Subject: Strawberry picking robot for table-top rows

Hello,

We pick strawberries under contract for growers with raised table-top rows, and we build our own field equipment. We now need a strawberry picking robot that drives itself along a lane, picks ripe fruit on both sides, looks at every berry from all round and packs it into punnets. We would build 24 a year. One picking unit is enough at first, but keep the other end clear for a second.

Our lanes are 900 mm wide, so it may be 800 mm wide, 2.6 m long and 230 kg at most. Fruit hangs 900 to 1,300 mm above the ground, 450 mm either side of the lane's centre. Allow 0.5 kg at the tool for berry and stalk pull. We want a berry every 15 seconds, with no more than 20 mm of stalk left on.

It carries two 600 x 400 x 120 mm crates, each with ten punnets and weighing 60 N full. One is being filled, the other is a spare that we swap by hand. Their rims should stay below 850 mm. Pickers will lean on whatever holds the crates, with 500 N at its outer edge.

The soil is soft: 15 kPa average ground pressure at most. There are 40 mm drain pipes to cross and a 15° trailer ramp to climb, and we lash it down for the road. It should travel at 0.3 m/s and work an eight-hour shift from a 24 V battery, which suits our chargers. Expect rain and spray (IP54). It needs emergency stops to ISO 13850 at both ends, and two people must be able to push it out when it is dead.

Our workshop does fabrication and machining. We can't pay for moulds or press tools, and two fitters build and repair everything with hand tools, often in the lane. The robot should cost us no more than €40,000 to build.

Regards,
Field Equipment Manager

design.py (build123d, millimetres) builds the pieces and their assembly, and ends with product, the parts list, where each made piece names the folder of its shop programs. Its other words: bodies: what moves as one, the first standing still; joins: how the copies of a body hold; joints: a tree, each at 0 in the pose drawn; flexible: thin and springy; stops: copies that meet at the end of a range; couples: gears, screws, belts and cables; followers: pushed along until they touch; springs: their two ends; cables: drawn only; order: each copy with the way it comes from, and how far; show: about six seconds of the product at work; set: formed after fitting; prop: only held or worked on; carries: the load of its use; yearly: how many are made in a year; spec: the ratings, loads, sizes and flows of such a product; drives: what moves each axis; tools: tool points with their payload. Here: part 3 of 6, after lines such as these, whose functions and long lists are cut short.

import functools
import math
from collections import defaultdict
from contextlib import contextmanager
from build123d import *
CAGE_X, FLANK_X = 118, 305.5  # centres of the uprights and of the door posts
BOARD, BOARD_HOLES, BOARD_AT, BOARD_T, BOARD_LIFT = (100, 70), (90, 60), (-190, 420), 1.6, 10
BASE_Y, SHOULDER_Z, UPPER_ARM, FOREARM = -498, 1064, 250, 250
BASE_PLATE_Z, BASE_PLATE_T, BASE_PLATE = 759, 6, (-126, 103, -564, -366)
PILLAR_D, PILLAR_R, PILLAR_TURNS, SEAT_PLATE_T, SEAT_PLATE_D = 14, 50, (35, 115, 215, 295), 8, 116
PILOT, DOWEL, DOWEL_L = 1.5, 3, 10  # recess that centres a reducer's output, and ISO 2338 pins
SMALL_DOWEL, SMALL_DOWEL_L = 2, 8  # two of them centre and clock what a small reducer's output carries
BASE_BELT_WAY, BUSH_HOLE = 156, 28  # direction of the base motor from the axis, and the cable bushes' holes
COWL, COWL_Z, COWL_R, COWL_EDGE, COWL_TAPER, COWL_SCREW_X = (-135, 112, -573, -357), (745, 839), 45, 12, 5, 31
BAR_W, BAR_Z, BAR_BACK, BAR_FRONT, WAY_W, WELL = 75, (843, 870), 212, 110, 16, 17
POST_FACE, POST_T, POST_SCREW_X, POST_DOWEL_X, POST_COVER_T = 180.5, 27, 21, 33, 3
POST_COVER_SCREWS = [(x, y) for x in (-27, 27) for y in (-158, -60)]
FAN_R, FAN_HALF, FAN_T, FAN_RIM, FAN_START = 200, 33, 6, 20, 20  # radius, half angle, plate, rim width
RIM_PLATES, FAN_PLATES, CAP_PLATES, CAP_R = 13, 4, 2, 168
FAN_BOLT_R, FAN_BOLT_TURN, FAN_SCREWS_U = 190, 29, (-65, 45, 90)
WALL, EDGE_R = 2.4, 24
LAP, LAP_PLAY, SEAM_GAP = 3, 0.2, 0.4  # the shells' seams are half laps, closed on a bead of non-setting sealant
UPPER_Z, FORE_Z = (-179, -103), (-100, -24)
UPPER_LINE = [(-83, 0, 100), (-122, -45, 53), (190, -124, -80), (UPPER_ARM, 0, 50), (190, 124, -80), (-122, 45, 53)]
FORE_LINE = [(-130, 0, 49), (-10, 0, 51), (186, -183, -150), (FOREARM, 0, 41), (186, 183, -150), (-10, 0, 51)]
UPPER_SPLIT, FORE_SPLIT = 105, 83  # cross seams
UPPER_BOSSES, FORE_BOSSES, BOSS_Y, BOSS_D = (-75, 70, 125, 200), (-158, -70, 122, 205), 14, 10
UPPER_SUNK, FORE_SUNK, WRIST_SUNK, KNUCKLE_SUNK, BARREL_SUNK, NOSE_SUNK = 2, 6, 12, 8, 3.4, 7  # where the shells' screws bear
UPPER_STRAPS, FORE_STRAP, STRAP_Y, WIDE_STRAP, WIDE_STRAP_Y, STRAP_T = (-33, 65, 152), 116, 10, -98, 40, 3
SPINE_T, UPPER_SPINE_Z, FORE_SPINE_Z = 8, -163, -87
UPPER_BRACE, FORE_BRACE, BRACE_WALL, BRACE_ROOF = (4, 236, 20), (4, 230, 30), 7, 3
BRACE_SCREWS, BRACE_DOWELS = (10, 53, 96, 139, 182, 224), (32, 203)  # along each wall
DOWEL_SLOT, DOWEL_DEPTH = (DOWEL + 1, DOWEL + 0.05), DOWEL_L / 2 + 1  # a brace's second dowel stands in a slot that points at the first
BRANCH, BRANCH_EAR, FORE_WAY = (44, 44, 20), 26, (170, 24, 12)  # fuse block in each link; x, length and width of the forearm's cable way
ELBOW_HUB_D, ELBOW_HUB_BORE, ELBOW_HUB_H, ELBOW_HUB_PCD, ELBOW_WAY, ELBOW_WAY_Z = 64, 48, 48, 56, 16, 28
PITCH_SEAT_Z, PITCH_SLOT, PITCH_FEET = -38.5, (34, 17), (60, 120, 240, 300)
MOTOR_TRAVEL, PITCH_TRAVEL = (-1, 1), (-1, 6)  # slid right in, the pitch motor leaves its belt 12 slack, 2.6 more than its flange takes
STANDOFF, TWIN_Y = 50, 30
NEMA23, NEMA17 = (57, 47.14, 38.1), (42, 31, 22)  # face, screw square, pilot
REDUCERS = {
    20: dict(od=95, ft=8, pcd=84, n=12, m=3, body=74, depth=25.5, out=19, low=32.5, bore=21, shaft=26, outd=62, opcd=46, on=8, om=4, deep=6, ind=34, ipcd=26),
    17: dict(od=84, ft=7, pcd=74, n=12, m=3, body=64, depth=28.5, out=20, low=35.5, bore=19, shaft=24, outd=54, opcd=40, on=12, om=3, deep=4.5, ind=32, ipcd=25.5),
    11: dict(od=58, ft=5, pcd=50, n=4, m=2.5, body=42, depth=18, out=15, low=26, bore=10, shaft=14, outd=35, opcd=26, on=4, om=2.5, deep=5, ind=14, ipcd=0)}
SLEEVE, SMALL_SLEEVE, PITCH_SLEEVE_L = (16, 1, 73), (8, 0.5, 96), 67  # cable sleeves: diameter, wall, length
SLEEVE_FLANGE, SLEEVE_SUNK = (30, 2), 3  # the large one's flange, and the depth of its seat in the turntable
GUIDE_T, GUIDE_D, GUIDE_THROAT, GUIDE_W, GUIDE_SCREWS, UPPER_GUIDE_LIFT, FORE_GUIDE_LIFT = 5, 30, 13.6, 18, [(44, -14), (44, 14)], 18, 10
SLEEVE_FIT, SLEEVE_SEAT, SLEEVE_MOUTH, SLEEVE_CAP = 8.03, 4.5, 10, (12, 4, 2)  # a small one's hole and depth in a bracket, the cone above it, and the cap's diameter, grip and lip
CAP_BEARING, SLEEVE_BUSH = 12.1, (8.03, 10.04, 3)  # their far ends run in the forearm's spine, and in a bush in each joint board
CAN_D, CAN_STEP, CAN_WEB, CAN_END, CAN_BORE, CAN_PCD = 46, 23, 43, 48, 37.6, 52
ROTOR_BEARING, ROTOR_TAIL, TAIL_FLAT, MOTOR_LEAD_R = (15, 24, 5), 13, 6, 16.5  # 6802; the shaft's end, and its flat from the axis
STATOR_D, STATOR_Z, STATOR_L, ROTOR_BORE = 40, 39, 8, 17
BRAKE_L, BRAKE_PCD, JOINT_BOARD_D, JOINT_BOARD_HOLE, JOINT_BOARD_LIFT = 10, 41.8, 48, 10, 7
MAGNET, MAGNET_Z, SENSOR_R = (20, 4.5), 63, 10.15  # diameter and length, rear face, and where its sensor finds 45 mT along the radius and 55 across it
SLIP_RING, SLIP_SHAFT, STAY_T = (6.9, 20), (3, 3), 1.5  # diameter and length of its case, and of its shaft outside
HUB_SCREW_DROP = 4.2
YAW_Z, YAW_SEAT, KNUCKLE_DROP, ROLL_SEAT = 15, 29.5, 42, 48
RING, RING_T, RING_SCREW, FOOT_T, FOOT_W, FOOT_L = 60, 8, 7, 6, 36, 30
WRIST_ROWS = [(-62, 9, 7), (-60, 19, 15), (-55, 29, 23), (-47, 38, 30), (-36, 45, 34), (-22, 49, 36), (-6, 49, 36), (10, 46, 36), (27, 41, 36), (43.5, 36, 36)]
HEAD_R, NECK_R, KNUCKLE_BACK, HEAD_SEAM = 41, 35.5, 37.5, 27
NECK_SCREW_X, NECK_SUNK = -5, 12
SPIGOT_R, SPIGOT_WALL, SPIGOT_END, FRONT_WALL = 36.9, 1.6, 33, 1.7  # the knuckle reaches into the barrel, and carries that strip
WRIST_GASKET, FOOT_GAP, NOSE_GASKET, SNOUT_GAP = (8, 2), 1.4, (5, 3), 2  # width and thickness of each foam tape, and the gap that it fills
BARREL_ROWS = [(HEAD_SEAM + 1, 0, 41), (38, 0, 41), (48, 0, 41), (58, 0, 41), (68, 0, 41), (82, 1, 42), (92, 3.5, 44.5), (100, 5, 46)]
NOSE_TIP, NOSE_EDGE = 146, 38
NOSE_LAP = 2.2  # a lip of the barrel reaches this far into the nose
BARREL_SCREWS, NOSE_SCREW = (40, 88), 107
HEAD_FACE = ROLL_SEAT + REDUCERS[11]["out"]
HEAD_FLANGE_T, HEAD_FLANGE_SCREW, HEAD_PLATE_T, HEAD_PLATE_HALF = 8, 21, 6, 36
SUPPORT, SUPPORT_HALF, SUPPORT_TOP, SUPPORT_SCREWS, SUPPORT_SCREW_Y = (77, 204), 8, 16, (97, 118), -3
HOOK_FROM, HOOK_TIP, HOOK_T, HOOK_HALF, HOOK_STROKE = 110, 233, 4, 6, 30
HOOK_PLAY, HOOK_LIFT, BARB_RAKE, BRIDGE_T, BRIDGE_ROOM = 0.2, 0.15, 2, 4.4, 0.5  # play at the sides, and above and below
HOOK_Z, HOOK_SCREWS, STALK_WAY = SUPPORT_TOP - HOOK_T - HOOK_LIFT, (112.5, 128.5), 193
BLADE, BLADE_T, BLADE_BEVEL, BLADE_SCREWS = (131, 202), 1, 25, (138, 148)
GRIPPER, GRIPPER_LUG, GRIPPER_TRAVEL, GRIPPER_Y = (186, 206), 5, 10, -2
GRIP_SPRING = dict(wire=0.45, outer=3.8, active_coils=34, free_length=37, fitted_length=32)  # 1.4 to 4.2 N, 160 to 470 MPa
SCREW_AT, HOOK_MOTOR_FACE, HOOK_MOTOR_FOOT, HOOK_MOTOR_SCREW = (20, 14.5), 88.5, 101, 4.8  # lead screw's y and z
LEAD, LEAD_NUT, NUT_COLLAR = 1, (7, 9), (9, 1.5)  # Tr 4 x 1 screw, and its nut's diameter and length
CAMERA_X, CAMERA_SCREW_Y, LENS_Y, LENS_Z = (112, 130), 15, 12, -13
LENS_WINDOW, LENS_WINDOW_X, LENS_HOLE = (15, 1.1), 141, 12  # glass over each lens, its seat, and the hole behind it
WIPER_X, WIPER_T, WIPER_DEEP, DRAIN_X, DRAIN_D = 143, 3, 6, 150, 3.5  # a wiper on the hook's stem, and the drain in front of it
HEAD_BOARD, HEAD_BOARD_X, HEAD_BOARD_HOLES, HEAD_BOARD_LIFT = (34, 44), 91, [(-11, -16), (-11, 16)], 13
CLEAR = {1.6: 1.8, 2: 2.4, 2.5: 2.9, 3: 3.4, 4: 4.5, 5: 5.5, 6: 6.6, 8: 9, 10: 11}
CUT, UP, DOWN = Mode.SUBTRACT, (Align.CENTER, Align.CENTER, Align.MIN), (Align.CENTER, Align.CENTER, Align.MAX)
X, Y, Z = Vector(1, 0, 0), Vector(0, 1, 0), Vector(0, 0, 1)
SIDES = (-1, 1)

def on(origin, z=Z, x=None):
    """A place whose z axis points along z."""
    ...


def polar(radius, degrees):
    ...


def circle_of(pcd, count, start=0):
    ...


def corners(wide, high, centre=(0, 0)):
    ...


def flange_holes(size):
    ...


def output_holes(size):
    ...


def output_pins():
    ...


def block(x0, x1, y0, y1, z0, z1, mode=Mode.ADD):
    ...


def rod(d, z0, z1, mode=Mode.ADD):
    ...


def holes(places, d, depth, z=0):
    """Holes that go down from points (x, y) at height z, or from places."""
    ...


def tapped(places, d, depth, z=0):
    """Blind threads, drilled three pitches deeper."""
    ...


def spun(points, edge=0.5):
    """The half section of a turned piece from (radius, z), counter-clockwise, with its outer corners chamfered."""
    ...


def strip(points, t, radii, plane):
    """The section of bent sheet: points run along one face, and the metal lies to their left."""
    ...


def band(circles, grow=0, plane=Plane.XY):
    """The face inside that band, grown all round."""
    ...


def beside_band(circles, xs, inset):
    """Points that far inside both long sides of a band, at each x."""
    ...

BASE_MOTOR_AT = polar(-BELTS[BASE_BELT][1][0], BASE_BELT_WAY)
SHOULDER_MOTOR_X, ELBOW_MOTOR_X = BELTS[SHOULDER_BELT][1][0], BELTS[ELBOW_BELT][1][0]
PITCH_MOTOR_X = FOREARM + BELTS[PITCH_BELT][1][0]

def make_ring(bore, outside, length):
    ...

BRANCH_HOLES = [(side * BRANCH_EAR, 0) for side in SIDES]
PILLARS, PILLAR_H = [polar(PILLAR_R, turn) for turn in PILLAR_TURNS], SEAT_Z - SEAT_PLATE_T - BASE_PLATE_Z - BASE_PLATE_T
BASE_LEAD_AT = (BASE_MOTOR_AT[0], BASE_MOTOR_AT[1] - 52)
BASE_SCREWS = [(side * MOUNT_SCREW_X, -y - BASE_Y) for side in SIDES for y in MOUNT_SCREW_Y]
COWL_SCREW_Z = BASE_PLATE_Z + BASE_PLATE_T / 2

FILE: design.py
def make_base_plate():
    x0, x1, y0, y1 = BASE_PLATE
    with BuildPart() as plate:
        with BuildSketch():
            with Locations(((x0 + x1) / 2, (y0 + y1) / 2 - BASE_Y)):
                RectangleRounded(x1 - x0, y1 - y0, COWL_R - 8)
            with Locations(BASE_MOTOR_AT):
                SlotOverall(NEMA23[0] + 5, NEMA23[2] + 3, rotation=90, mode=CUT)
            with Locations(*corners(NEMA23[1], NEMA23[1], BASE_MOTOR_AT)):  # the motor slides to tension its belt
                SlotCenterToCenter(2, CLEAR[4], rotation=BASE_BELT_WAY, mode=CUT)
            with Locations(*[(-CAGE_X - 10, y) for _, y in BASE_SCREWS[:2]]):  # a driver passes to the rails' screws
                SlotCenterToCenter(20, 9, mode=CUT)
        extrude(amount=BASE_PLATE_T)
        holes(PILLARS, CLEAR[6], BASE_PLATE_T, BASE_PLATE_T)
        holes(BASE_SCREWS, 6, BASE_PLATE_T, BASE_PLATE_T)
        holes([(0, 0), BASE_LEAD_AT], BUSH_HOLE, BASE_PLATE_T, BASE_PLATE_T)
        tapped([on((side * COWL_SCREW_X, y - BASE_Y, BASE_PLATE_T / 2), Y * way) for side in SIDES for y, way in ((y0, -1), (y1, 1))], 3, 7)
    return plate.part


def make_base_pillar():
    with BuildPart() as pillar:
        revolve(spun([(0, 0), (PILLAR_D / 2, 0), (PILLAR_D / 2, PILLAR_H), (0, PILLAR_H)]))
        tapped([on((0, 0, PILLAR_H)), on((0, 0, 0), -Z)], 6, 14)
    return pillar.part


def reducer_seat(size, thick):
    """An H7 bore for a reducer's body, and the threads for its flange."""
    holes([(0, 0)], REDUCERS[size]["body"] + 0.02, thick, thick)
    holes(flange_holes(size), REDUCERS[size]["m"], thick, thick)


def make_seat_plate():
    with BuildPart() as plate:
        rod(SEAT_PLATE_D, 0, SEAT_PLATE_T)
        reducer_seat(17, SEAT_PLATE_T)
        holes(PILLARS, CLEAR[6], SEAT_PLATE_T, SEAT_PLATE_T)
    return plate.part


def cowl_body(wall):
    x0, x1, y0, y1 = COWL
    with BuildPart() as body:
        with BuildSketch(Plane.XY.offset(COWL_Z[0])):
            with Locations(((x0 + x1) / 2, (y0 + y1) / 2 - BASE_Y)):
                RectangleRounded(x1 - x0 - 2 * wall, y1 - y0 - 2 * wall, COWL_R - wall)
        extrude(amount=COWL_Z[1] - COWL_Z[0] - wall, taper=COWL_TAPER)
        fillet(body.edges().group_by(Axis.Z)[-1], COWL_EDGE - wall)
    return body.part


def cowl(way):
    edge = BASE_PLATE[2 if way < 0 else 3] - BASE_Y
    screws = [on((side * COWL_SCREW_X, edge, COWL_SCREW_Z), Y * way) for side in SIDES]
    with BuildPart() as cover:
        add(cowl_body(0))
        add(cowl_body(WALL), mode=CUT)
        with Locations(*screws):
            rod(BOSS_D, 0, 6)
        holes([(0, 0)], REDUCERS[17]["body"] + 3, 10, COWL_Z[1])
        holes([p * Pos(0, 0, 12) for p in screws], CLEAR[3], 12)
        holes([p * Pos(0, 0, 12) for p in screws], 6.4, 7)
        block(-200, 200, way * 0.2, -way * 200, *COWL_Z, CUT)
    return cover.part


def make_front_cowl():
    return cowl(-1)


def make_rear_cowl():
    return cowl(1)


# ================================================================ turntable: the fan points to -y
BAR_T = BAR_Z[1] - BAR_Z[0]
POST_SCREWS = [(side * POST_SCREW_X, POST_FACE + POST_T / 2) for side in SIDES]
POST_DOWELS = [(side * POST_DOWEL_X, POST_FACE + POST_T / 2) for side in SIDES]
FAN_BOLTS = [polar(FAN_BOLT_R, -90 + side * FAN_BOLT_TURN) for side in SIDES]
FAN_SCREW_AT = [(0, -u) for u in FAN_SCREWS_U[1:]]
TAIL_SCREWS = [(side * 24, -FAN_SCREWS_U[0]) for side in SIDES]


def make_turntable_bar():
    with BuildPart() as bar:
        block(-BAR_W / 2, BAR_W / 2, -BAR_FRONT, BAR_BACK, 0, BAR_T)
        fillet(bar.edges().filter_by(Axis.Z), 3)
        with BuildSketch(Plane.XY.offset(BAR_T)):  # cable way
            with Locations((0, (BAR_BACK - 14) / 2)):
                SlotCenterToCenter(BAR_BACK - 14, WAY_W + 2, rotation=90)
        extrude(amount=-WELL, mode=CUT)
        holes([(0, 0)], 54, WELL, BAR_T)  # well for the output's screws
        holes([(0, 0)], SLEEVE_FLANGE[0] + 1, WELL + SLEEVE_SUNK, BAR_T)
        holes([(0, 0)], SLEEVE[0] + 0.1, BAR_T, BAR_T)
        holes(output_holes(17), CLEAR[3], BAR_T, BAR_T)
        holes(POST_SCREWS, CLEAR[8], BAR_T, BAR_T)
        holes([on((*p, 0), -Z) for p in POST_SCREWS], 14, 9)
        holes([on((0, 0, 0), -Z)], REDUCERS[17]["outd"] + 0.04, PILOT)
        holes(POST_DOWELS, DOWEL - 0.02, DOWEL_L / 2 + 1, BAR_T)
        tapped(FAN_SCREW_AT + TAIL_SCREWS, 6, 14, BAR_T)
    return bar.part


def make_post():
    """The shoulder axis is z, its front face z = 0, and y is up."""
    foot = BAR_Z[1] - SHOULDER_Z
    with BuildPart() as post:
        with BuildSketch():
            Circle(BAR_W / 2)
            with Locations((0, foot / 2)):
                Rectangle(BAR_W, -foot)
        extrude(amount=-POST_T)
        with Locations(on((0, 0, -POST_T), -Z)):
            holes([(0, 0)], 60, WELL)  # well for the output's screws
        block(-WAY_W / 2, WAY_W / 2, foot, 0, -POST_T, WELL - POST_T, CUT)  # cable way
        holes([(0, 0)], SLEEVE[0] + 0.1, POST_T)
        holes([(0, 0)], REDUCERS[20]["outd"] + 0.04, PILOT)
        holes(output_holes(20), CLEAR[4], POST_T)
        holes([on((x, foot, -POST_T / 2), -Y) for x, _ in POST_DOWELS], DOWEL + 0.02, DOWEL_L / 2 + 1)
        tapped([on((x, foot, -POST_T / 2), -Y) for x, _ in POST_SCREWS], 8, 16)
        tapped([on((*p, -POST_T), -Z) for p in POST_COVER_SCREWS], 3, 8)
    return post.part


def make_post_cover():
    """Closes the cable way, with a blister behind the shoulder axis; drawn on the post."""
    foot, back = BAR_Z[1] - SHOULDER_Z, -POST_T - POST_COVER_T
    with BuildPart() as cover:
        with BuildSketch(Plane.XY.offset(back)):
            Circle(BAR_W / 2)
            with Locations((0, foot / 2)):
                Rectangle(BAR_W, -foot)
        extrude(amount=POST_COVER_T)
        for wall, mode in ((0, Mode.ADD), (WALL, CUT)):
            with BuildSketch(Plane.XY.offset(back + POST_COVER_T * bool(wall))):
                with Locations((0, -9)):
                    SlotOverall(82 - 2 * wall, 56 - 2 * wall, rotation=90)
            extrude(amount=-9 - (POST_COVER_T - wall) * bool(wall), mode=mode)
            fillet(cover.faces().filter_by(Plane.XY).sort_by(Axis.Z)[int(bool(wall))].edges(), 6 - wall)
        holes(POST_COVER_SCREWS, CLEAR[3], POST_COVER_T, -POST_T)
    return cover.part


def fan_outline(radius, tail, waist=BAR_W / 2):
    """A sector that flares from the bar's width."""
    left, right = polar(radius, -90 - FAN_HALF), polar(radius, -90 + FAN_HALF)
    with BuildSketch() as outline:
        with BuildLine():
            ThreePointArc(left, (0, -radius), right)
            Polyline(right, (waist, -FAN_START), (waist, tail), (-waist, tail), (-waist, -FAN_START), left)
        make_face()
        fillet(outline.vertices().filter_by_position(Axis.Y, -radius, -FAN_START - 1), 4)
    return outline.sketch


def make_rim_plate():
    with BuildPart() as plate:
        with BuildSketch():
            add(fan_outline(FAN_R, 0))
            Circle(FAN_R - FAN_RIM, mode=CUT)
        extrude(amount=FAN_T)
        holes(FAN_BOLTS, CLEAR[6], FAN_T, FAN_T)
    return plate.part


def make_fan_plate():
    """Forked round the bar's front end."""
    with BuildPart() as plate:
        with BuildSketch():
            add(fan_outline(FAN_R, 0))
            with Locations((0, 0)):
                RectangleRounded(BAR_W + 0.6, 2 * BAR_FRONT + 0.6, 3, mode=CUT)
                Rectangle(2 * FAN_R, 2 * (FAN_START + 16), mode=CUT)
        extrude(amount=FAN_T)
        holes(FAN_BOLTS, CLEAR[6], FAN_T, FAN_T)
    return plate.part


def make_fan_top():
    """Hangs the counterweight on the bar and closes the bar's cable way."""
    with BuildPart() as plate:
        extrude(fan_outline(FAN_R, POST_FACE - 0.5), amount=FAN_T)
        holes(FAN_SCREW_AT + TAIL_SCREWS, CLEAR[6], FAN_T, FAN_T)
        holes(FAN_BOLTS, CLEAR[6], FAN_T, FAN_T)
    return plate.part


def make_fan_cap():
    with BuildPart() as plate:
        extrude(fan_outline(CAP_R, 90), amount=FAN_T)
        holes(FAN_SCREW_AT + TAIL_SCREWS, CLEAR[6], FAN_T, FAN_T)
    return plate.part


# ================================================================ upper arm and forearm
UPPER_BRANCH_X, FORE_BRANCH_X = 105, -57
UPPER_GUIDE_Z, FORE_GUIDE_Z = UPPER_SPINE_Z + SPINE_T + UPPER_BRACE[2] + UPPER_GUIDE_LIFT, FORE_SPINE_Z + SPINE_T + FORE_BRACE[2] + FORE_GUIDE_LIFT
UPPER_BUTT, FORE_BUTT, UPPER_WIDE = SHOULDER_MOTOR_X - NEMA23[1] / 2, ELBOW_MOTOR_X - NEMA23[1] / 2, TWIN_Y + NEMA23[1] / 2
UPPER_SPAN = [(0, 0, 51), (UPPER_ARM, 0, 35)]
FORE_SPAN = [(0, 0, 43), (186, -176, -150), (FOREARM, 0, 31), (186, 176, -150)]
ELBOW_HUB_SCREWS, ELBOW_HUB_DOWELS, PITCH_DOWELS = circle_of(ELBOW_HUB_PCD, 4, 45), circle_of(ELBOW_HUB_PCD, 2, 90), circle_of(REDUCERS[11]["pcd"], 2, 90)
PITCH_SCREWS = [polar(REDUCERS[11]["pcd"] / 2, turn) for turn in PITCH_FEET]


def belt_slots(spots, d, z, travel=MOTOR_TRAVEL):
    """A motor's screws slide in these to tension its belt."""
    with BuildSketch(Plane.XY.offset(z)) as slots:
        with Locations(*[(x + sum(travel) / 2, y) for x, y in spots]):
            SlotCenterToCenter(travel[1] - travel[0], d)
    extrude(slots.sketch, amount=-SPINE_T, mode=CUT)


def motor_posts(x, y):
    """A twin motor stands on three posts, so that none is inside the belt's loop."""
    return [p for p in corners(NEMA23[1], NEMA23[1], (x, y)) if p[0] < x or abs(p[1]) > abs(y)]


def brace_screws(span):
    return beside_band(span, BRACE_SCREWS, BRACE_WALL / 2)


def brace_dowels(span):
    return beside_band(span, BRACE_DOWELS, BRACE_WALL / 2)[::3]


def brace_seat(span):
    holes(brace_screws(span), 4, SPINE_T, SPINE_T)
    holes(brace_dowels(span), DOWEL - 0.02, SPINE_T, SPINE_T)


def brace(span, size, near, far):
    """A channel, open towards its spine on z = 0, and forked round what stands on the axis at each end."""
    x0, x1, high = size
    first, second = (Vector(*p) for p in brace_dowels(span))
    with BuildPart() as part:
        with BuildSketch():
            add(band(span))
            Rectangle(x1, 200, align=(Align.MIN, Align.CENTER), mode=Mode.INTERSECT)
            Rectangle(2 * x0, 200, mode=CUT)
            Circle(near / 2 + 0.5, mode=CUT)
            with Locations((max(x for x, _, _ in span), 0)):
                Circle(far / 2 + 0.5, mode=CUT)
        extrude(amount=high)
        extrude(band(span, -BRACE_WALL), amount=high - BRACE_ROOF, dir=Z, mode=CUT)
        holes(brace_screws(span), CLEAR[4], high, high)
        holes([on(first, -Z)], DOWEL + 0.02, DOWEL_DEPTH)
        with BuildSketch(Plane(second, x_dir=second - first, z_dir=Z)):
            SlotOverall(*DOWEL_SLOT)
        extrude(amount=DOWEL_DEPTH, mode=CUT)
        holes(GUIDE_SCREWS, 3, BRACE_ROOF, high)
    return part.part


def forearm_way(z):
    with BuildSketch(Plane.XY.offset(z)) as opening:
        with Locations((FORE_WAY[0], 0)):
            SlotOverall(*FORE_WAY[1:])
    extrude(opening.sketch, amount=-SPINE_T, mode=CUT)


def make_upper_spine():
    butt, wide = UPPER_BUTT, UPPER_WIDE
    with BuildPart() as spine:
        with BuildSketch():
            add(band([(butt, -wide, 8), (butt + NEMA23[1], -wide, 9), UPPER_SPAN[1], (butt + NEMA23[1], wide, 9), (butt, wide, 8)]))
            with Locations(*[(SHOULDER_MOTOR_X, side * TWIN_Y) for side in SIDES], (UPPER_ARM, 0)):
                Circle(ELBOW_HUB_BORE / 2 - 0.5, mode=CUT)
        extrude(amount=SPINE_T)
        reducer_seat(20, SPINE_T)
        brace_seat(UPPER_SPAN)
        belt_slots([p for side in SIDES for p in motor_posts(SHOULDER_MOTOR_X, side * TWIN_Y)], CLEAR[4], SPINE_T)
        holes([(UPPER_ARM + x, y) for x, y in ELBOW_HUB_SCREWS], CLEAR[4], SPINE_T, SPINE_T)
        holes([(UPPER_ARM + x, y) for x, y in ELBOW_HUB_DOWELS], DOWEL - 0.02, SPINE_T, SPINE_T)
        holes([(x, side * BOSS_Y) for x in UPPER_BOSSES for side in SIDES], 3, SPINE_T, SPINE_T)
    return spine.part


def make_upper_brace():
    with BuildPart() as part:
        add(brace(UPPER_SPAN, UPPER_BRACE, REDUCERS[20]["body"], ELBOW_HUB_D))
        holes([(UPPER_BRANCH_X + x, y) for x, y in BRANCH_HOLES], 3, BRACE_ROOF, UPPER_BRACE[2])
    return part.part

def make_elbow_hub():
    floor, pilot, rim = ELBOW_HUB_H - 6, REDUCERS[17]["outd"] / 2 + 0.02, ELBOW_HUB_H + PILOT
    with BuildPart() as hub:
        revolve(spun([(ELBOW_HUB_BORE / 2, 0), (ELBOW_HUB_D / 2, 0), (ELBOW_HUB_D / 2, rim), (pilot, rim), (pilot, ELBOW_HUB_H),
                      (SLEEVE[0] / 2 + 0.05, ELBOW_HUB_H), (SLEEVE[0] / 2 + 0.05, floor), (ELBOW_HUB_BORE / 2, floor)]))
        holes(output_holes(17), CLEAR[3], 6, ELBOW_HUB_H)
        tapped([on((*p, 0), -Z) for p in ELBOW_HUB_SCREWS], 4, 10)
        holes([on((*p, 0), -Z) for p in ELBOW_HUB_DOWELS], DOWEL + 0.02, DOWEL_L / 2 + 1)
        holes([on((-ELBOW_HUB_D / 2, 0, ELBOW_WAY_Z), -X)], ELBOW_WAY, ELBOW_HUB_D / 4)  # cable way
    return hub.part


PITCH_MOTOR_SCREWS = corners(NEMA17[1], NEMA17[1], (PITCH_MOTOR_X, 0))


def make_forearm_spine():
    butt, wide = FORE_BUTT, NEMA23[1] / 2
    with BuildPart() as spine:
        extrude(band([(butt, -wide, 8), *FORE_SPAN, FORE_SPAN[0], (butt, wide, 8), (FORE_BOSSES[0] + 2, BOSS_Y - 2, 9), (FORE_BOSSES[0] + 2, 2 - BOSS_Y, 9)]), amount=SPINE_T, dir=Z)
        holes([(ELBOW_MOTOR_X, 0)], 30, SPINE_T, SPINE_T)
        holes([(FOREARM, 0)], CAP_BEARING, SPINE_T, SPINE_T)
        forearm_way(SPINE_T)
        reducer_seat(17, SPINE_T)
        brace_seat(FORE_SPAN)
        belt_slots(motor_posts(ELBOW_MOTOR_X, 0), CLEAR[4], SPINE_T)
        holes(PITCH_MOTOR_SCREWS, 8, SPINE_T, SPINE_T)  # a key reaches the pitch motor's screws
        holes([(FOREARM + x, y) for x, y in PITCH_SCREWS], CLEAR[3], SPINE_T, SPINE_T)
        holes([(FOREARM + x, y) for x, y in PITCH_DOWELS], DOWEL - 0.02, SPINE_T, SPINE_T)
        holes([(x, side * BOSS_Y) for x in FORE_BOSSES for side in SIDES] + [(FORE_BRANCH_X, x) for x, _ in BRANCH_HOLES], 3, SPINE_T, SPINE_T)
    return spine.part


def make_forearm_brace():
    """It covers the pitch belt, and its roof carries the pitch motor."""
    high = FORE_BRACE[2]
    with BuildPart() as part:
        add(brace(FORE_SPAN, FORE_BRACE, REDUCERS[17]["body"], REDUCERS[11]["od"]))
        belt_slots([(PITCH_MOTOR_X, 0)], NEMA17[2] + 2, high, PITCH_TRAVEL)
        belt_slots(PITCH_MOTOR_SCREWS, CLEAR[3], high, PITCH_TRAVEL)
        forearm_way(high)
    return part.part


def make_pitch_housing():
    """Carries the wrist's reducer, whose seat is z = 0, and lets the belt in at its foot."""
    s, foot = REDUCERS[11], FORE_SPINE_Z + SPINE_T - PITCH_SEAT_Z
    with BuildPart() as housing:
        revolve(spun([(s["body"] / 2 + 0.01, foot), (s["od"] / 2, foot), (s["od"] / 2, 0), (s["body"] / 2 + 0.01, 0)]))
        block(-s["od"], s["od"], -PITCH_SLOT[0] / 2, PITCH_SLOT[0] / 2, foot, foot + PITCH_SLOT[1], CUT)
        tapped(flange_holes(11), s["m"], 7)
        tapped([on((*p, foot), -Z) for p in PITCH_SCREWS], 3, 9)
        holes([on((*p, foot), -Z) for p in PITCH_DOWELS], DOWEL + 0.02, DOWEL_L / 2 + 1)
    return housing.part


def link_body(line, faces, wall):
    with BuildPart() as body:
        extrude(band(line, -wall, Plane.XY.offset(faces[0] + wall)), amount=faces[1] - faces[0] - 2 * wall, dir=Z)
        fillet(body.edges().group_by(Axis.Z)[0] + body.edges().group_by(Axis.Z)[-1], EDGE_R - wall)
    return body.part


def link_shell(line, faces, spine, bosses, sunk):
    """The hollow skin of a link, with the bosses that screw to its spine's back."""
    spots = [(x, side * BOSS_Y) for x in bosses for side in SIDES]
    outer = link_body(line, faces, 0)
    with BuildPart() as room:
        add(link_body(line, faces, WALL))
        holes(spots, BOSS_D, spine - faces[0], spine)
    with BuildPart() as shell:
        add(outer)
        add(room.part, mode=CUT)
        holes(spots, CLEAR[3], spine - faces[0], spine)
        holes(spots, 6.4, sunk, faces[0] + sunk)
    return shell.part


def window(x, wide, high, face):
    """The opening that a motor stands out of."""
    with BuildSketch(Plane.XY.offset(face)) as opening:
        with Locations((x, 0)):
            RectangleRounded(wide + 4, high + 2, 4)
    extrude(opening.sketch, amount=-30, mode=CUT)


@functools.cache
def upper_shell():
    back, front = UPPER_Z
    skin = link_shell(UPPER_LINE, UPPER_Z, UPPER_SPINE_Z, UPPER_BOSSES, UPPER_SUNK)
    with BuildPart() as shell:
        add(skin)
        window(SHOULDER_MOTOR_X, NEMA23[0], NEMA23[0] + 2 * TWIN_Y, front)
        holes([(0, 0)], REDUCERS[20]["body"] + 3, 8, back + 8)
        holes([(UPPER_ARM, 0)], REDUCERS[17]["body"] + 3, 12, front)
        holes([(x, side * STRAP_Y) for x in UPPER_STRAPS for side in SIDES] + [(WIDE_STRAP, side * WIDE_STRAP_Y) for side in SIDES], CLEAR[3], 4, front)
    return shell.part


@functools.cache
def forearm_shell():
    back, front = FORE_Z
    skin = link_shell(FORE_LINE, FORE_Z, FORE_SPINE_Z, FORE_BOSSES, FORE_SUNK)
    with BuildPart() as shell:
        add(skin)
        window(ELBOW_MOTOR_X, NEMA23[0], NEMA23[0], front)
        window(PITCH_MOTOR_X, NEMA17[0], NEMA17[0], front)
        holes([(0, 0)], REDUCERS[17]["od"] + 2, 14, back + 14)
        holes([(FOREARM, 0)], REDUCERS[11]["body"] + 3, 10, front)
        holes([(FORE_STRAP, side * STRAP_Y) for side in SIDES], CLEAR[3], 4, front)
    return shell.part


def seam_waste(body, seam, tongue):
    """What a skin loses at a lapped seam. The part above the seam's plane keeps the inner half of the wall as a tongue, and the part below the outer half."""
    with BuildPart() as waste:
        with Locations(seam):
            block(-400, 400, -400, 400, *((-LAP, SEAM_GAP / 2) if tongue else (-LAP - SEAM_GAP, -SEAM_GAP / 2)))
        add(body((WALL + LAP_PLAY) / 2 if tongue else (WALL - LAP_PLAY) / 2), mode=CUT if tongue else Mode.INTERSECT)
    with BuildPart() as beyond:
        with Locations(seam):
            block(-400, 400, -400, 400, *((-400, -LAP) if tongue else (-SEAM_GAP / 2, 400)))
    return beyond.part, waste.part


def quarter(shell, line, faces, split, end, side):
    """The part of a link's skin on one side of its long seam and of its cross seam."""
    body = functools.partial(link_body, line, faces)
    wastes = seam_waste(body, on((0, 0, 0), Y), side > 0) + seam_waste(body, on((split, 0, 0), -X), end < 0)
    with BuildPart() as part:
        add(shell)
        for waste in wastes:
            add(waste, mode=CUT)
    return part.part


def make_left_shoulder_shell():
    return quarter(upper_shell(), UPPER_LINE, UPPER_Z, UPPER_SPLIT, -1, 1)


def make_right_shoulder_shell():
    return quarter(upper_shell(), UPPER_LINE, UPPER_Z, UPPER_SPLIT, -1, -1)


def make_left_upper_shell():
    return quarter(upper_shell(), UPPER_LINE, UPPER_Z, UPPER_SPLIT, 1, 1)


def make_right_upper_shell():
    return quarter(upper_shell(), UPPER_LINE, UPPER_Z, UPPER_SPLIT, 1, -1)


def make_left_elbow_shell():
    return quarter(forearm_shell(), FORE_LINE, FORE_Z, FORE_SPLIT, -1, 1)


def make_right_elbow_shell():
    return quarter(forearm_shell(), FORE_LINE, FORE_Z, FORE_SPLIT, -1, -1)


def make_left_forearm_shell():
    return quarter(forearm_shell(), FORE_LINE, FORE_Z, FORE_SPLIT, 1, 1)


def make_right_forearm_shell():
    return quarter(forearm_shell(), FORE_LINE, FORE_Z, FORE_SPLIT, 1, -1)


def strap(half):
    """Ties two half shells together under their seam."""
    with BuildPart() as part:
        with BuildSketch():
            SlotCenterToCenter(2 * half, 9, rotation=90)
        extrude(amount=-STRAP_T)
        holes([(0, side * half) for side in SIDES], 3, STRAP_T)
    return part.part


def make_seam_strap():
    return strap(STRAP_Y)


def make_wide_seam_strap():
    return strap(WIDE_STRAP_Y)


# ================================================================ the small joint, drawn on its reducer's seat
CAN_SCREWS, BRAKE_SCREWS = circle_of(CAN_PCD, 4, 45), circle_of(BRAKE_PCD, 3, 90)
BRAKE_END = CAN_END + BRAKE_L
ROTOR_END, BOARD_BACK = STATOR_Z + 2, BRAKE_END + JOINT_BOARD_LIFT + BOARD_T
ROLL_SLEEVE_END = SMALL_SLEEVE[2] - REDUCERS[11]["out"] - HEAD_FLANGE_T


def make_joint_housing():
    """The seats of reducer, stator and bearing are bored in one chucking."""
    s = REDUCERS[11]
    seat, stator, bearing = s["body"] / 2 + 0.01, STATOR_D / 2 + 0.03, ROTOR_BEARING[1] / 2 + 0.005
    with BuildPart() as housing:
        revolve(spun([(bearing, -CAN_END), (CAN_D / 2, -CAN_END), (CAN_D / 2, -CAN_STEP), (s["od"] / 2, -CAN_STEP), (s["od"] / 2, 0), (seat, 0), (seat, -s["depth"] - 1),
                      (stator, -s["depth"] - 1), (stator, -STATOR_Z), (CAN_BORE / 2, -STATOR_Z), (CAN_BORE / 2, -CAN_WEB), (bearing, -CAN_WEB)], 0.4))
        tapped(flange_holes(11), s["m"], 7)
        tapped([on((*p, -CAN_STEP), -Z) for p in CAN_SCREWS], 2.5, 6)
        tapped([on((*p, -CAN_END), -Z) for p in BRAKE_SCREWS], 2, 7)
        holes([(MOTOR_LEAD_R, 0)], 4, CAN_END - CAN_WEB, -CAN_WEB)  # way for the motor's leads
    return housing.part


def make_rotor_shaft():
    """The flat on its tail drives the brake's disc and takes the encoder ring's set screw."""
    s = REDUCERS[11]
    top, bore, seat, race, tail = -s["depth"] - 0.5, s["bore"] / 2, ROTOR_BORE / 2 - 0.015, ROTOR_BEARING[0] / 2 + 0.005, ROTOR_TAIL / 2 - 0.015
    with BuildPart() as shaft:
        revolve(spun([(bore, -MAGNET_Z), (tail, -MAGNET_Z), (tail, -CAN_END), (race, -CAN_END), (race, -CAN_WEB), (seat, -CAN_WEB),
                      (seat, STATOR_L - STATOR_Z + 2), (11, STATOR_L - STATOR_Z + 2), (11, top), (s["shaft"] / 2 + 0.01, top), (s["shaft"] / 2 + 0.01, -s["low"]), (bore, -s["low"])], 0.3))
        block(TAIL_FLAT, ROTOR_TAIL, -5, 5, -MAGNET_Z, -CAN_END, CUT)
        holes([on((11, 0, -s["depth"] - HUB_SCREW_DROP), X)], 3, 8)
    return shaft.part


def make_stator():
    with BuildPart() as stator:
        rod(STATOR_D, -STATOR_Z, STATOR_L - STATOR_Z)
        rod(25.5, -STATOR_Z, STATOR_L - STATOR_Z, CUT)
        with Locations((0, 0, STATOR_L / 2 - STATOR_Z)):
            with PolarLocations(12.75, 12):
                Box(2.4, 1.2, STATOR_L, mode=CUT)
    return stator.part


def make_windings():
    with BuildPart() as windings:
        for z in (-STATOR_Z - 3.6, STATOR_L - STATOR_Z):
            revolve(spun([(14, z), (STATOR_D / 2 - 1.5, z), (STATOR_D / 2 - 1.5, z + 3.6), (14, z + 3.6)], 1))
    return windings.part


def make_rotor():
    with BuildPart() as rotor:
        rod(24.7, -ROTOR_END, STATOR_L - STATOR_Z + 2)
        rod(ROTOR_BORE, -ROTOR_END, 0, CUT)
        with Locations((0, 0, STATOR_L / 2 - STATOR_Z)):
            with PolarLocations(12.35, 14):
                Box(4, 0.5, STATOR_L + 4, mode=CUT)
    return rotor.part


def make_brake():
    with BuildPart() as brake:
        rod(CAN_D, -BRAKE_END, -CAN_END)
        rod(20, -BRAKE_END, -CAN_END, CUT)
        rod(29, -CAN_END - 4.2, -CAN_END - 1.8, CUT)
        holes(BRAKE_SCREWS, 2.2, BRAKE_L, -CAN_END)
        block(MOTOR_LEAD_R - 1.5, CAN_D, -2.5, 2.5, -BRAKE_END, -CAN_END, CUT)  # way for the motor's leads
    return brake.part


def make_brake_disc():
    """It floats on the shaft's flat."""
    with BuildPart() as disc:
        rod(16, -BRAKE_END, -CAN_END - 0.5)
        rod(28, -CAN_END - 4, -CAN_END - 2)
        with BuildSketch(Plane.XY.offset(-CAN_END)):
            Circle(ROTOR_TAIL / 2 + 0.01)
            with Locations((TAIL_FLAT + 0.03, 0)):
                Rectangle(2, ROTOR_TAIL, align=(Align.MIN, Align.CENTER), mode=CUT)
        extrude(amount=-BRAKE_L, mode=CUT)
    return disc.part


def make_encoder_ring(bore, d, length):
    """A magnet or a target, on a hub with a set screw."""
    with BuildPart() as ring:
        add(make_ring(bore, d, length))
        holes([on((d / 2, 0, length / 2), X)], 2, d / 2)
    return ring.part


def make_slip_ring_case():
    """It turns with the head, in the rear end of the roll sleeve."""
    with BuildPart() as case:
        rod(SLIP_RING[0], -ROLL_SLEEVE_END, SLIP_RING[1] - ROLL_SLEEVE_END)
        rod(SLIP_SHAFT[0] + 0.2, -ROLL_SLEEVE_END, SLIP_RING[1] - ROLL_SLEEVE_END - 2, CUT)
    return case.part


def make_slip_ring_shaft():
    d, out = SLIP_SHAFT
    with BuildPart() as shaft:
        rod(d, -ROLL_SLEEVE_END - out, SLIP_RING[1] - ROLL_SLEEVE_END - 2.2)
        for side in SIDES:  # flats for the stay
            block(side * (d / 2 - 0.3), side * d, -d, d, -ROLL_SLEEVE_END - out, -ROLL_SLEEVE_END - 0.3, CUT)
    return shaft.part


def make_slip_ring_stay():
    """Its fork keeps the slip ring's shaft from turning; it lies under one of the board's screws."""
    fork, post, screw = -ROLL_SLEEVE_END - 1, MAGNET[0] / 2 + 2, BRAKE_PCD / 2
    with BuildPart() as stay:
        block(-3, 3, post, screw + 3, -BOARD_BACK - STAY_T, -BOARD_BACK)
        block(-3, 3, post, post + 3, fork, -BOARD_BACK)
        block(-3, 3, -2, post + 3, fork - STAY_T, fork)
        block(0.2 - SLIP_SHAFT[0] / 2, SLIP_SHAFT[0] / 2 - 0.2, -2, 2, fork - STAY_T, fork, CUT)
        holes([(0, screw)], CLEAR[2], STAY_T, -BOARD_BACK)
    return stay.part


def make_joint_board():
    with BuildPart() as board:
        rod(JOINT_BOARD_D, 0, BOARD_T)
        holes([(0, 0)], JOINT_BOARD_HOLE, BOARD_T, BOARD_T)
        holes([(x, -y) for x, y in BRAKE_SCREWS], 2.2, BOARD_T, BOARD_T)
    return board.part


# ================================================================ wrist and knuckle
PITCH_FACE = PITCH_SEAT_Z + REDUCERS[11]["out"]
WRIST_RING, KNUCKLE_RING = YAW_SEAT - CAN_STEP - RING_T / 2, ROLL_SEAT - CAN_STEP - RING_T / 2


def bracket(high, middle):
    """A foot on one joint's output (z = 0), and a ring for the next joint, whose axis runs along x."""
    with BuildPart() as part:
        with BuildSketch(Plane.YZ.offset(middle)):
            with Locations((0, high)):
                RectangleRounded(RING, RING, 20)
            with Locations((0, high / 2)):
                Rectangle(FOOT_W, high)
            fillet([v for v in vertices() if abs(abs(v.X) - FOOT_W / 2) < 0.01 and v.Y > 1], 6.5)
        extrude(amount=RING_T / 2, both=True)
        block(-FOOT_L / 2, max(FOOT_L / 2, middle), -FOOT_W / 2, FOOT_W / 2, 0, FOOT_T)
        ring = on((middle + RING_T / 2, 0, high), X)
        holes([ring], CAN_D + 0.1, RING_T)
        holes([ring * Pos(*p) for p in CAN_SCREWS], CLEAR[2.5], RING_T)
        if middle - RING_T / 2 < SMALL_SLEEVE[0] / 2:  # the cables pass through the ring's neck
            with BuildSketch(Plane.YZ.offset(middle)):
                with Locations((0, (FOOT_T + high) / 2)):
                    RectangleRounded(14, high - FOOT_T, 3)
            extrude(amount=RING_T / 2, both=True, mode=CUT)
        with Locations((0, 0, FOOT_T)):
            CounterSinkHole(SLEEVE_FIT / 2, SLEEVE_MOUTH / 2, FOOT_T, 90)
        holes([on((*p, 0), -Z) for p in output_pins()], SMALL_DOWEL + 0.02, SMALL_DOWEL_L / 2 + 0.6)
        holes(output_holes(11), CLEAR[2.5], FOOT_T, FOOT_T)
        tapped([on((middle, side * RING / 2, high + k * RING_SCREW), Y * side) for side in SIDES for k in SIDES], 3, 5)
    return part.part


def make_wrist_bracket():
    return bracket(YAW_Z - PITCH_FACE, WRIST_RING)


def make_knuckle_bracket():
    with BuildPart() as part:
        add(bracket(KNUCKLE_DROP, KNUCKLE_RING))
        tapped([on((NECK_SCREW_X, side * FOOT_W / 2, FOOT_T / 2), Y * side) for side in SIDES], 3, 5)
    return part.part


def screwed_shell(outer, inner, screws, sunk):
    """A skin with a boss for each screw, which stands on the given place and takes its head at sunk above it."""
    with BuildPart() as room:
        add(inner)
        with Locations(*screws):
            rod(9, 0, 25, CUT)
    with BuildPart() as shell:
        add(outer)
        add(room.part, mode=CUT)
        with Locations(*screws):
            rod(CLEAR[3], 0, 25, CUT)
            rod(6.2, sunk, 25, CUT)
    return shell.part


def wrist_body(wall):
    with BuildPart() as body:
        for k, (x, wide, thick) in enumerate(WRIST_ROWS):
            crown = max(0, 1 - k / 5)  # near the top the wall is measured along x
            with BuildSketch(Plane.YZ.offset(x + wall * crown)):
                with Locations((0, YAW_Z)):
                    Ellipse(wide - wall * (1 - crown ** 2) + 0.2, thick - wall * (1 - crown ** 2))
        loft()
        if wall:
            block(WRIST_ROWS[-1][0] - wall, 60, -60, 60, -60, 60, CUT)
    return body.part


WRIST_SCREWS = [on((WRIST_RING, side * RING / 2, YAW_Z + k * RING_SCREW), Y * side) for side in SIDES for k in SIDES]
KNUCKLE_SCREWS = [on((KNUCKLE_RING, side * RING / 2, k * RING_SCREW), Y * side) for side in SIDES for k in SIDES]
NECK_SCREWS = [on((NECK_SCREW_X, side * FOOT_W / 2, KNUCKLE_DROP - FOOT_T / 2), Y * side) for side in SIDES]


def half(shell, body, side):
    wastes = seam_waste(body, on((0, 0, 0), Y), side > 0)
    with BuildPart() as part:
        add(shell)
        for waste in wastes:
            add(waste, mode=CUT)
    return part.part


@functools.cache
def wrist_shell():
    skin = screwed_shell(wrist_body(0), wrist_body(WALL), WRIST_SCREWS, WRIST_SUNK)
    with BuildPart() as shell:
        add(skin)
        with BuildSketch(Plane.XY.offset(PITCH_FACE)):  # opening for the bracket
            RectangleRounded(FOOT_L + 2 * FOOT_GAP, FOOT_W + 2 * FOOT_GAP, FOOT_GAP)
        extrude(amount=16, mode=CUT)
        holes([on((WRIST_ROWS[-1][0], 0, YAW_Z), X)], REDUCERS[11]["body"] + 2, WALL)
    return shell.part


def make_left_wrist_shell():
    return half(wrist_shell(), wrist_body, 1)


def make_right_wrist_shell():
    return half(wrist_shell(), wrist_body, -1)


def make_gasket(wide, high, tape):
    """Foam tape, wound round a section of that size."""
    length, thick = tape
    with BuildPart() as gasket:
        with BuildSketch():
            RectangleRounded(wide + 2 * thick, high + 2 * thick, thick)
            Rectangle(wide, high, mode=CUT)
        extrude(amount=length)
    return gasket.part


def knuckle_body(wall):
    with BuildPart() as body:
        with Locations(on((0, 0, 0), X)):
            rod(2 * (HEAD_R - wall), wall - KNUCKLE_BACK, HEAD_SEAM)
        fillet(body.edges().sort_by(Axis.X)[0], 34 - wall)
        rod(2 * (NECK_R - wall), 2, KNUCKLE_DROP - wall)
        block(HEAD_SEAM - wall * FRONT_WALL / WALL, 60, -60, 60, -60, 60, CUT)
    return body.part


@functools.cache
def knuckle_shell():
    with BuildPart() as room:
        add(knuckle_body(WALL))
        with Locations(*NECK_SCREWS):
            rod(9, 0, 25, CUT)
    skin = screwed_shell(knuckle_body(0), room.part, KNUCKLE_SCREWS, KNUCKLE_SUNK)
    with BuildPart() as shell:
        add(skin)
        with Locations(on((0, 0, 0), X)):
            rod(2 * SPIGOT_R, HEAD_SEAM, SPIGOT_END)
            rod(2 * (SPIGOT_R - SPIGOT_WALL), HEAD_SEAM - FRONT_WALL, SPIGOT_END, CUT)
        block(-FOOT_L / 2 - 0.3, HEAD_SEAM - FRONT_WALL, -FOOT_W / 2, FOOT_W / 2, KNUCKLE_DROP - WALL, KNUCKLE_DROP, CUT)  # the bracket's foot closes the roof
        with Locations(*NECK_SCREWS):
            rod(CLEAR[3], 0, 25, CUT)
            rod(6.4, NECK_SUNK, 25, CUT)
    return shell.part


def make_left_knuckle_shell():
    return half(knuckle_shell(), knuckle_body, 1)


def make_right_knuckle_shell():
    return half(knuckle_shell(), knuckle_body, -1)


# ================================================================ picking head: x forward from the yaw axis, z up
PLATE_TOP, PLATE_BACK = HEAD_PLATE_T / 2, HEAD_FACE + HEAD_FLANGE_T
CAMERA_SCREWS = [(sum(CAMERA_X) / 2, side * CAMERA_SCREW_Y) for side in SIDES]
HEAD_BOARD_SCREWS = [(HEAD_BOARD_X + x, y) for x, y in HEAD_BOARD_HOLES]
HOOK_MOTOR_FEET = [(HOOK_MOTOR_FOOT, SCREW_AT[0] + side * HOOK_MOTOR_SCREW) for side in SIDES]
STEM_Y = HOOK_HALF - HOOK_T / 2
SNOUT, SNOUT_Z = (2 * SUPPORT_HALF, SUPPORT_TOP + BLADE_T - PLATE_TOP), (SUPPORT_TOP + BLADE_T + PLATE_TOP) / 2  # support and blade, where they leave the nose
LENS_PLACES = [on((LENS_WINDOW_X, side * LENS_Y, LENS_Z), X) for side in SIDES]


def side_screws(places):
    return [on((x, side * HEAD_PLATE_HALF, 0), Y * side) for x in places for side in SIDES]


def make_head_flange():
    """Lies on the roll joint's output, with z along the head."""
    with BuildPart() as flange:
        with BuildSketch():
            Circle(REDUCERS[11]["outd"] / 2)
            SlotCenterToCenter(2 * HEAD_FLANGE_SCREW, 9.6)
            fillet(vertices().filter_by_position(Axis.X, -18, 18), 3)
        extrude(amount=HEAD_FLANGE_T)
        holes([(0, 0)], SLEEVE_FIT, HEAD_FLANGE_T, HEAD_FLANGE_T)
        holes(output_pins(), SMALL_DOWEL + 0.02, HEAD_FLANGE_T, HEAD_FLANGE_T)
        holes(output_holes(11), CLEAR[2.5], HEAD_FLANGE_T, HEAD_FLANGE_T)
        holes(output_holes(11), 4.9, 2.5, HEAD_FLANGE_T)
        ears = [on((side * HEAD_FLANGE_SCREW, 0, 0), -Z) for side in SIDES]
        holes(ears, CLEAR[3], HEAD_FLANGE_T)
        holes(ears, 6, 3.2)
    return flange.part


def make_head_plate():
    back, inner = BARREL_SCREWS[0] - 6, REDUCERS[11]["od"] / 2 + 1.5
    right = [(back, inner), (back, HEAD_PLATE_HALF), (NOSE_SCREW + 6, HEAD_PLATE_HALF), (CAMERA_X[1] + 3, 20)]
    with BuildPart() as plate:
        with BuildSketch():
            Polygon(*[(x, -y) for x, y in [(PLATE_BACK, inner), *right]], *[*right[::-1], (PLATE_BACK, inner)], align=None)
            with Locations((PLATE_BACK, 0)):  # cable way
                RectangleRounded(32, 16, 4, mode=CUT)
            fillet([v for v in vertices() if abs(v.X - PLATE_BACK) < 0.01 and abs(v.Y) > inner - 1], 3)
        extrude(amount=PLATE_TOP, both=True)
        holes(side_screws(BARREL_SCREWS[:1]), 3, HEAD_PLATE_HALF - inner)
        tapped(side_screws([BARREL_SCREWS[1], NOSE_SCREW]), 3, 6)
        tapped([on((PLATE_BACK, side * HEAD_FLANGE_SCREW, 0), -X) for side in SIDES], 3, 7)
        holes(CAMERA_SCREWS + [(x, SUPPORT_SCREW_Y) for x in SUPPORT_SCREWS], CLEAR[3], HEAD_PLATE_T, PLATE_TOP)
        holes(CAMERA_SCREWS, 6, 3.2, PLATE_TOP)
        holes([on((x, SUPPORT_SCREW_Y, -PLATE_TOP), -Z) for x in SUPPORT_SCREWS], 6, 3.2)
        holes(HOOK_MOTOR_FEET + HEAD_BOARD_SCREWS, 2.5, HEAD_PLATE_T, PLATE_TOP)
    return plate.part


def make_hook_support():
    """A channel that guides hook and gripper, with the blade as its lid."""
    floor, rest = HOOK_Z - HOOK_LIFT, GRIPPER[0] - GRIPPER_TRAVEL
    wall, inner = HOOK_HALF + HOOK_PLAY, HOOK_HALF - HOOK_T - HOOK_PLAY
    with BuildPart() as support:
        block(*SUPPORT, -SUPPORT_HALF, SUPPORT_HALF, PLATE_TOP, SUPPORT_TOP)
        with BuildSketch(Plane.XY.offset(floor)):
            for x0, x1, y0, y1 in ((HOOK_FROM - HOOK_STROKE, SUPPORT[1] + 5, inner, wall),  # hook
                                   (rest, SUPPORT[1] + 5, -wall, wall),  # gripper
                                   (rest, GRIPPER[0] + GRIPPER_LUG, -SUPPORT_HALF - 5, 0),  # its lug
                                   (GRIPPER[0] - GRIP_SPRING["fitted_length"], rest + 5, GRIPPER_Y - 2.3, GRIPPER_Y + 2.3)):  # its spring
                with Locations(((x0 + x1) / 2, (y0 + y1) / 2)):
                    RectangleRounded(x1 - x0, y1 - y0, 1.1)
        extrude(amount=SUPPORT_TOP - floor, mode=CUT)
        block(SUPPORT[0], BLADE[0] + 0.5, -SUPPORT_HALF, SUPPORT_HALF, SUPPORT_TOP - BRIDGE_ROOM, SUPPORT_TOP, CUT)  # the carriage passes here
        with BuildSketch(Plane.XY.offset(floor)):  # the stalk passes through the floor, so that only the blade cuts it
            with Locations((SUPPORT[1], (inner - wall) / 2)):
                RectangleRounded(2 * (SUPPORT[1] - STALK_WAY), inner + wall, 1.6)
        extrude(amount=PLATE_TOP - floor, mode=CUT)
        with BuildSketch(Plane.XY.offset(SUPPORT_TOP)):  # the wiper's pocket
            with Locations((WIPER_X, SUPPORT_HALF)):
                RectangleRounded(WIPER_T, 2 * (SUPPORT_HALF + 1.1), 1.1)
        extrude(amount=-WIPER_DEEP, mode=CUT)
        holes([(DRAIN_X, STEM_Y)], DRAIN_D, floor - PLATE_TOP, floor)
        tapped([on((x, SUPPORT_SCREW_Y, PLATE_TOP), -Z) for x in SUPPORT_SCREWS], 3, 8)
        tapped([(x, SUPPORT_SCREW_Y) for x in BLADE_SCREWS], 2.5, 8, SUPPORT_TOP)
    return support.part


def make_hook_wiper():
    """Flat, with x across the head and y up. The blade presses it down, and it hugs the stem's other three sides."""
    with BuildPart() as wiper:
        block(0, SUPPORT_HALF, SUPPORT_TOP - WIPER_DEEP, SUPPORT_TOP + 0.6, 0, WIPER_T)
        block(HOOK_HALF - HOOK_T + 0.2, HOOK_HALF - 0.2, HOOK_Z + 0.2, SUPPORT_TOP + 1, 0, WIPER_T, CUT)
    return wiper.part


def make_hook():
    """Its barb rakes back, and keeps the stalk in."""
    inner = HOOK_HALF - HOOK_T
    with BuildPart() as hook:
        with BuildSketch():
            Polygon((HOOK_FROM, inner), (HOOK_TIP - HOOK_T, inner), (HOOK_TIP - HOOK_T - BARB_RAKE, -HOOK_HALF), (HOOK_TIP, -HOOK_HALF), (HOOK_TIP, HOOK_HALF), (HOOK_FROM, HOOK_HALF), align=None)
            fillet(vertices().group_by(Axis.X)[-1], 3)
            fillet(vertices().group_by(Axis.X)[0], 1.3)
        extrude(amount=HOOK_T)
        holes([(x, STEM_Y) for x in HOOK_SCREWS], 2, HOOK_T, HOOK_T)
    return hook.part


def make_gripper():
    back, front = GRIPPER
    left, right = HOOK_HALF - HOOK_T - 2 * HOOK_PLAY, -HOOK_HALF
    with BuildPart() as gripper:
        with BuildSketch():
            Polygon((back, -SUPPORT_HALF), (back + GRIPPER_LUG, -SUPPORT_HALF), (back + GRIPPER_LUG, right), (front - BARB_RAKE, right), (front, left), (back, left), align=None)
            fillet(vertices().group_by(Axis.X)[0], 1.3)
        extrude(amount=HOOK_T)
    return gripper.part


def make_blade():
    run = BLADE_T / math.tan(math.radians(BLADE_BEVEL))
    with BuildPart() as blade:
        with BuildSketch(Plane.XZ):
            Polygon((BLADE[0], 0), (BLADE[1], 0), (BLADE[1] - run, BLADE_T), (BLADE[0], BLADE_T), align=None)
        extrude(amount=SUPPORT_HALF, both=True)
        holes([(x, SUPPORT_SCREW_Y) for x in BLADE_SCREWS], CLEAR[2.5], BLADE_T, BLADE_T)
    return blade.part


def make_hook_carriage():
    """Holds the lead screw's nut close beside the hook's stem."""
    (y, z), under = SCREW_AT, HOOK_Z + HOOK_T
    with BuildPart() as carriage:
        with BuildSketch(Plane.YZ.offset(BLADE[0])):
            with Locations((STEM_Y - 3, under)):
                Rectangle(y - STEM_Y + 3, BRIDGE_T, align=(Align.MIN, Align.MIN))
            with Locations((y, z)):
                Circle(under + BRIDGE_T - z)
            fillet(vertices().sort_by_distance((y - 6, under))[0], 2.1)
        extrude(amount=HOOK_FROM - BLADE[0])
        block(HOOK_FROM, BLADE[0] - LEAD_NUT[1], SUPPORT_HALF + 1, y + 10, 0, 30, CUT)
        holes([on((BLADE[0], y, z), X)], LEAD_NUT[0], LEAD_NUT[1])
        holes([(x, STEM_Y) for x in HOOK_SCREWS], 2.1, BRIDGE_T, under + BRIDGE_T)  # close holes: the screws drive the hook
    return carriage.part


def make_lead_nut():
    """Its collar, on z = 0, takes the pull of the cut."""
    with BuildPart() as nut:
        rod(LEAD_NUT[0] + 0.02, -LEAD_NUT[1], 0)
        rod(NUT_COLLAR[0], 0, NUT_COLLAR[1])
        rod(4.1, -LEAD_NUT[1], NUT_COLLAR[1], CUT)
    return nut.part


def make_hook_motor_bracket():
    y, z = SCREW_AT
    with BuildPart() as bracket:
        extrude(strip([(HOOK_MOTOR_FACE, z + 6), (HOOK_MOTOR_FACE, PLATE_TOP), (HOOK_MOTOR_FOOT + 5, PLATE_TOP)], 1.5, 1.5, Plane.XZ.offset(-y)), amount=8.5, both=True)
        holes([on((HOOK_MOTOR_FACE, y, z), -X)], 4.4, 1.5)
        holes([on((HOOK_MOTOR_FACE, y + side * HOOK_MOTOR_SCREW, z), -X) for side in SIDES], CLEAR[1.6], 1.5)
        holes(HOOK_MOTOR_FEET, CLEAR[2.5], 1.5, PLATE_TOP + 1.5)
    return bracket.part


def make_hook_motor():
    """Its face lies on z = 0, and its lead screw runs along +z."""
    with BuildPart() as motor:
        rod(13, -27, 0)
        holes([(side * HOOK_MOTOR_SCREW, 0) for side in SIDES], 1.6, 3.5)
        rod(3.1, -10, 0, CUT)
    return motor.part


def make_lead_screw():
    with BuildPart() as screw:
        rod(3, -9.9, 2)
        rod(4, 2, BLADE[0] + NUT_COLLAR[1] - HOOK_MOTOR_FACE)
    return screw.part


def make_stereo_camera():
    with BuildPart() as camera:
        block(*CAMERA_X, -23, 23, LENS_Z - 10, -PLATE_TOP)
        fillet(camera.edges().filter_by(Axis.X), 3)
        with Locations(*[on((CAMERA_X[1], side * LENS_Y, LENS_Z), X) for side in SIDES]):
            rod(11, 0, 10)
            rod(8, 9, 10, CUT)
        holes(CAMERA_SCREWS, 3, 6, -PLATE_TOP)
    return camera.part


def make_head_board():
    with BuildPart() as board:
        Box(*HEAD_BOARD, BOARD_T, align=UP)
        holes(HEAD_BOARD_HOLES, 2.7, BOARD_T, BOARD_T)
    return board.part


def barrel_body(wall):
    with BuildPart() as body:
        for x, drop, radius in BARREL_ROWS:
            with BuildSketch(Plane.YZ.offset(x)):
                with Locations((0, -drop)):
                    Circle(radius - wall)
        loft()
    return body.part


def make_head_barrel():
    seam, drop, radius = BARREL_ROWS[-1]
    skin, lip = screwed_shell(barrel_body(0), barrel_body(WALL), side_screws(BARREL_SCREWS), BARREL_SUNK), radius - WALL - LAP_PLAY
    with BuildPart() as barrel:
        add(skin)
        with Locations(on((seam, 0, -drop), X, Z)):
            rod(2 * radius - 1.5 * WALL, -LAP, 0)
            rod(2 * lip, 0, NOSE_LAP)
            rod(2 * (lip - SPIGOT_WALL), -LAP, NOSE_LAP, CUT)
    return barrel.part


def nose_body(wall):
    seam, drop, radius = BARREL_ROWS[-1]
    with BuildPart() as body:
        with Locations(on((0, 0, -drop), X, Z)):
            rod(2 * (radius - wall), seam + 0.3, NOSE_TIP - wall)
        fillet(body.edges().sort_by(Axis.X)[-1], NOSE_EDGE - wall)
    return body.part


def make_head_nose():
    with BuildPart() as room:
        add(nose_body(WALL))
        with Locations(*LENS_PLACES):
            rod(LENS_WINDOW[0] + 4, -2, 10, CUT)
    skin = screwed_shell(nose_body(0), room.part, side_screws([NOSE_SCREW]), NOSE_SUNK)
    with BuildPart() as nose:
        add(skin)
        with BuildSketch(Plane.YZ.offset(NOSE_TIP)):
            with Locations((0, SNOUT_Z)):
                RectangleRounded(SNOUT[0] + 2 * SNOUT_GAP, SNOUT[1] + 2 * SNOUT_GAP, SNOUT_GAP)
        extrude(amount=CAMERA_X[1] - NOSE_TIP, mode=CUT)
        with Locations(*LENS_PLACES):
            rod(LENS_HOLE, -2, 0, CUT)
            rod(LENS_WINDOW[0] + 0.4, 0, 10, CUT)
    return nose.part


# ================================================================ where each copy stands, and the order of assembly
PLACES, BODIES, JOINS, JOINTS, COUPLES, DRIVES, STOPS = defaultdict(list), defaultdict(list), [], [], [], [], []
BENCHES, FRAME_STEPS = [[]], []
WORLD = Location()


def xyz(v):
    return [round(c, 4) + 0.0 for c in v]


def point(frame, *p):
    return xyz((frame * Pos(*p)).position)


def way(frame, direction=Z):
    return (frame * Pos(direction)).position - frame.position


def copy_of(piece, place, body):
    PLACES[piece].append(place)
    BODIES[body].append(f"{piece}-{len(PLACES[piece])}")
    return BODIES[body][-1]


def step(names, direction=None, travel=0, **more):
    BENCHES[-1].append({"put": names, **({"from": xyz(direction), "travel": travel} if direction else {}), **more})
    return names

def fit(piece, place, body, direction=None, travel=0, **more):
    return step([copy_of(piece, place, body)], direction, travel, **more)[0]


def fit_all(piece, places, body, direction, travel):
    return step([copy_of(piece, place, body) for place in places], direction, travel)


def screw(kind, d, length, frame, spots, body, z=0, via=()):
    """Screws whose heads bear at height z of a frame, driven along its z; via is their way in from the open."""
    names = [copy_of(f"{kind} M{d}x{length}", frame * Pos(*spot, z), body) for spot in spots]
    return step(names, path=[xyz(v) for v in (way(frame) * (length + 1), *via)]) if via else step(names, way(frame), length + 2)


def fit_dowels(frame, spots, body, host, piece="Dowel", length=DOWEL_L):
    """Pins that stand half out of the face z = 0."""
    join("press", host, *fit_all(piece, [frame * Pos(*p, -length / 2) for p in spots], body, way(frame), length))


def bolt_down(kind, length, frame, spots, top, under):
    """M4 screws through to lock nuts, on the body."""
    screw(kind, 4, length, frame, spots, "body", top)
    fit_all("Lock nut M4", [frame * Pos(*spot, -under) * UNDER for spot in spots], "body", -way(frame), length)


def clinch(d, sheet, frame, spots, thick, body="body"):
    """Nuts pressed into the back of a sheet whose front is z = 0."""
    join("press", sheet, *fit_all(f"Clinch nut M{d}", [frame * Pos(*spot, -thick) * UNDER for spot in spots], body, -way(frame), 5))


def tube_at(seat):
    """The frame's tube whose axis is nearest."""
    def distance(tube):
        at = (tube[1].inverse() * seat).position
        return round(math.hypot(at.X, at.Y)), abs(at.Z)

    return min(((f"{piece}-{k}", place) for piece in NUT_TUBES for k, place in enumerate(PLACES[piece], 1)), key=distance)[0]
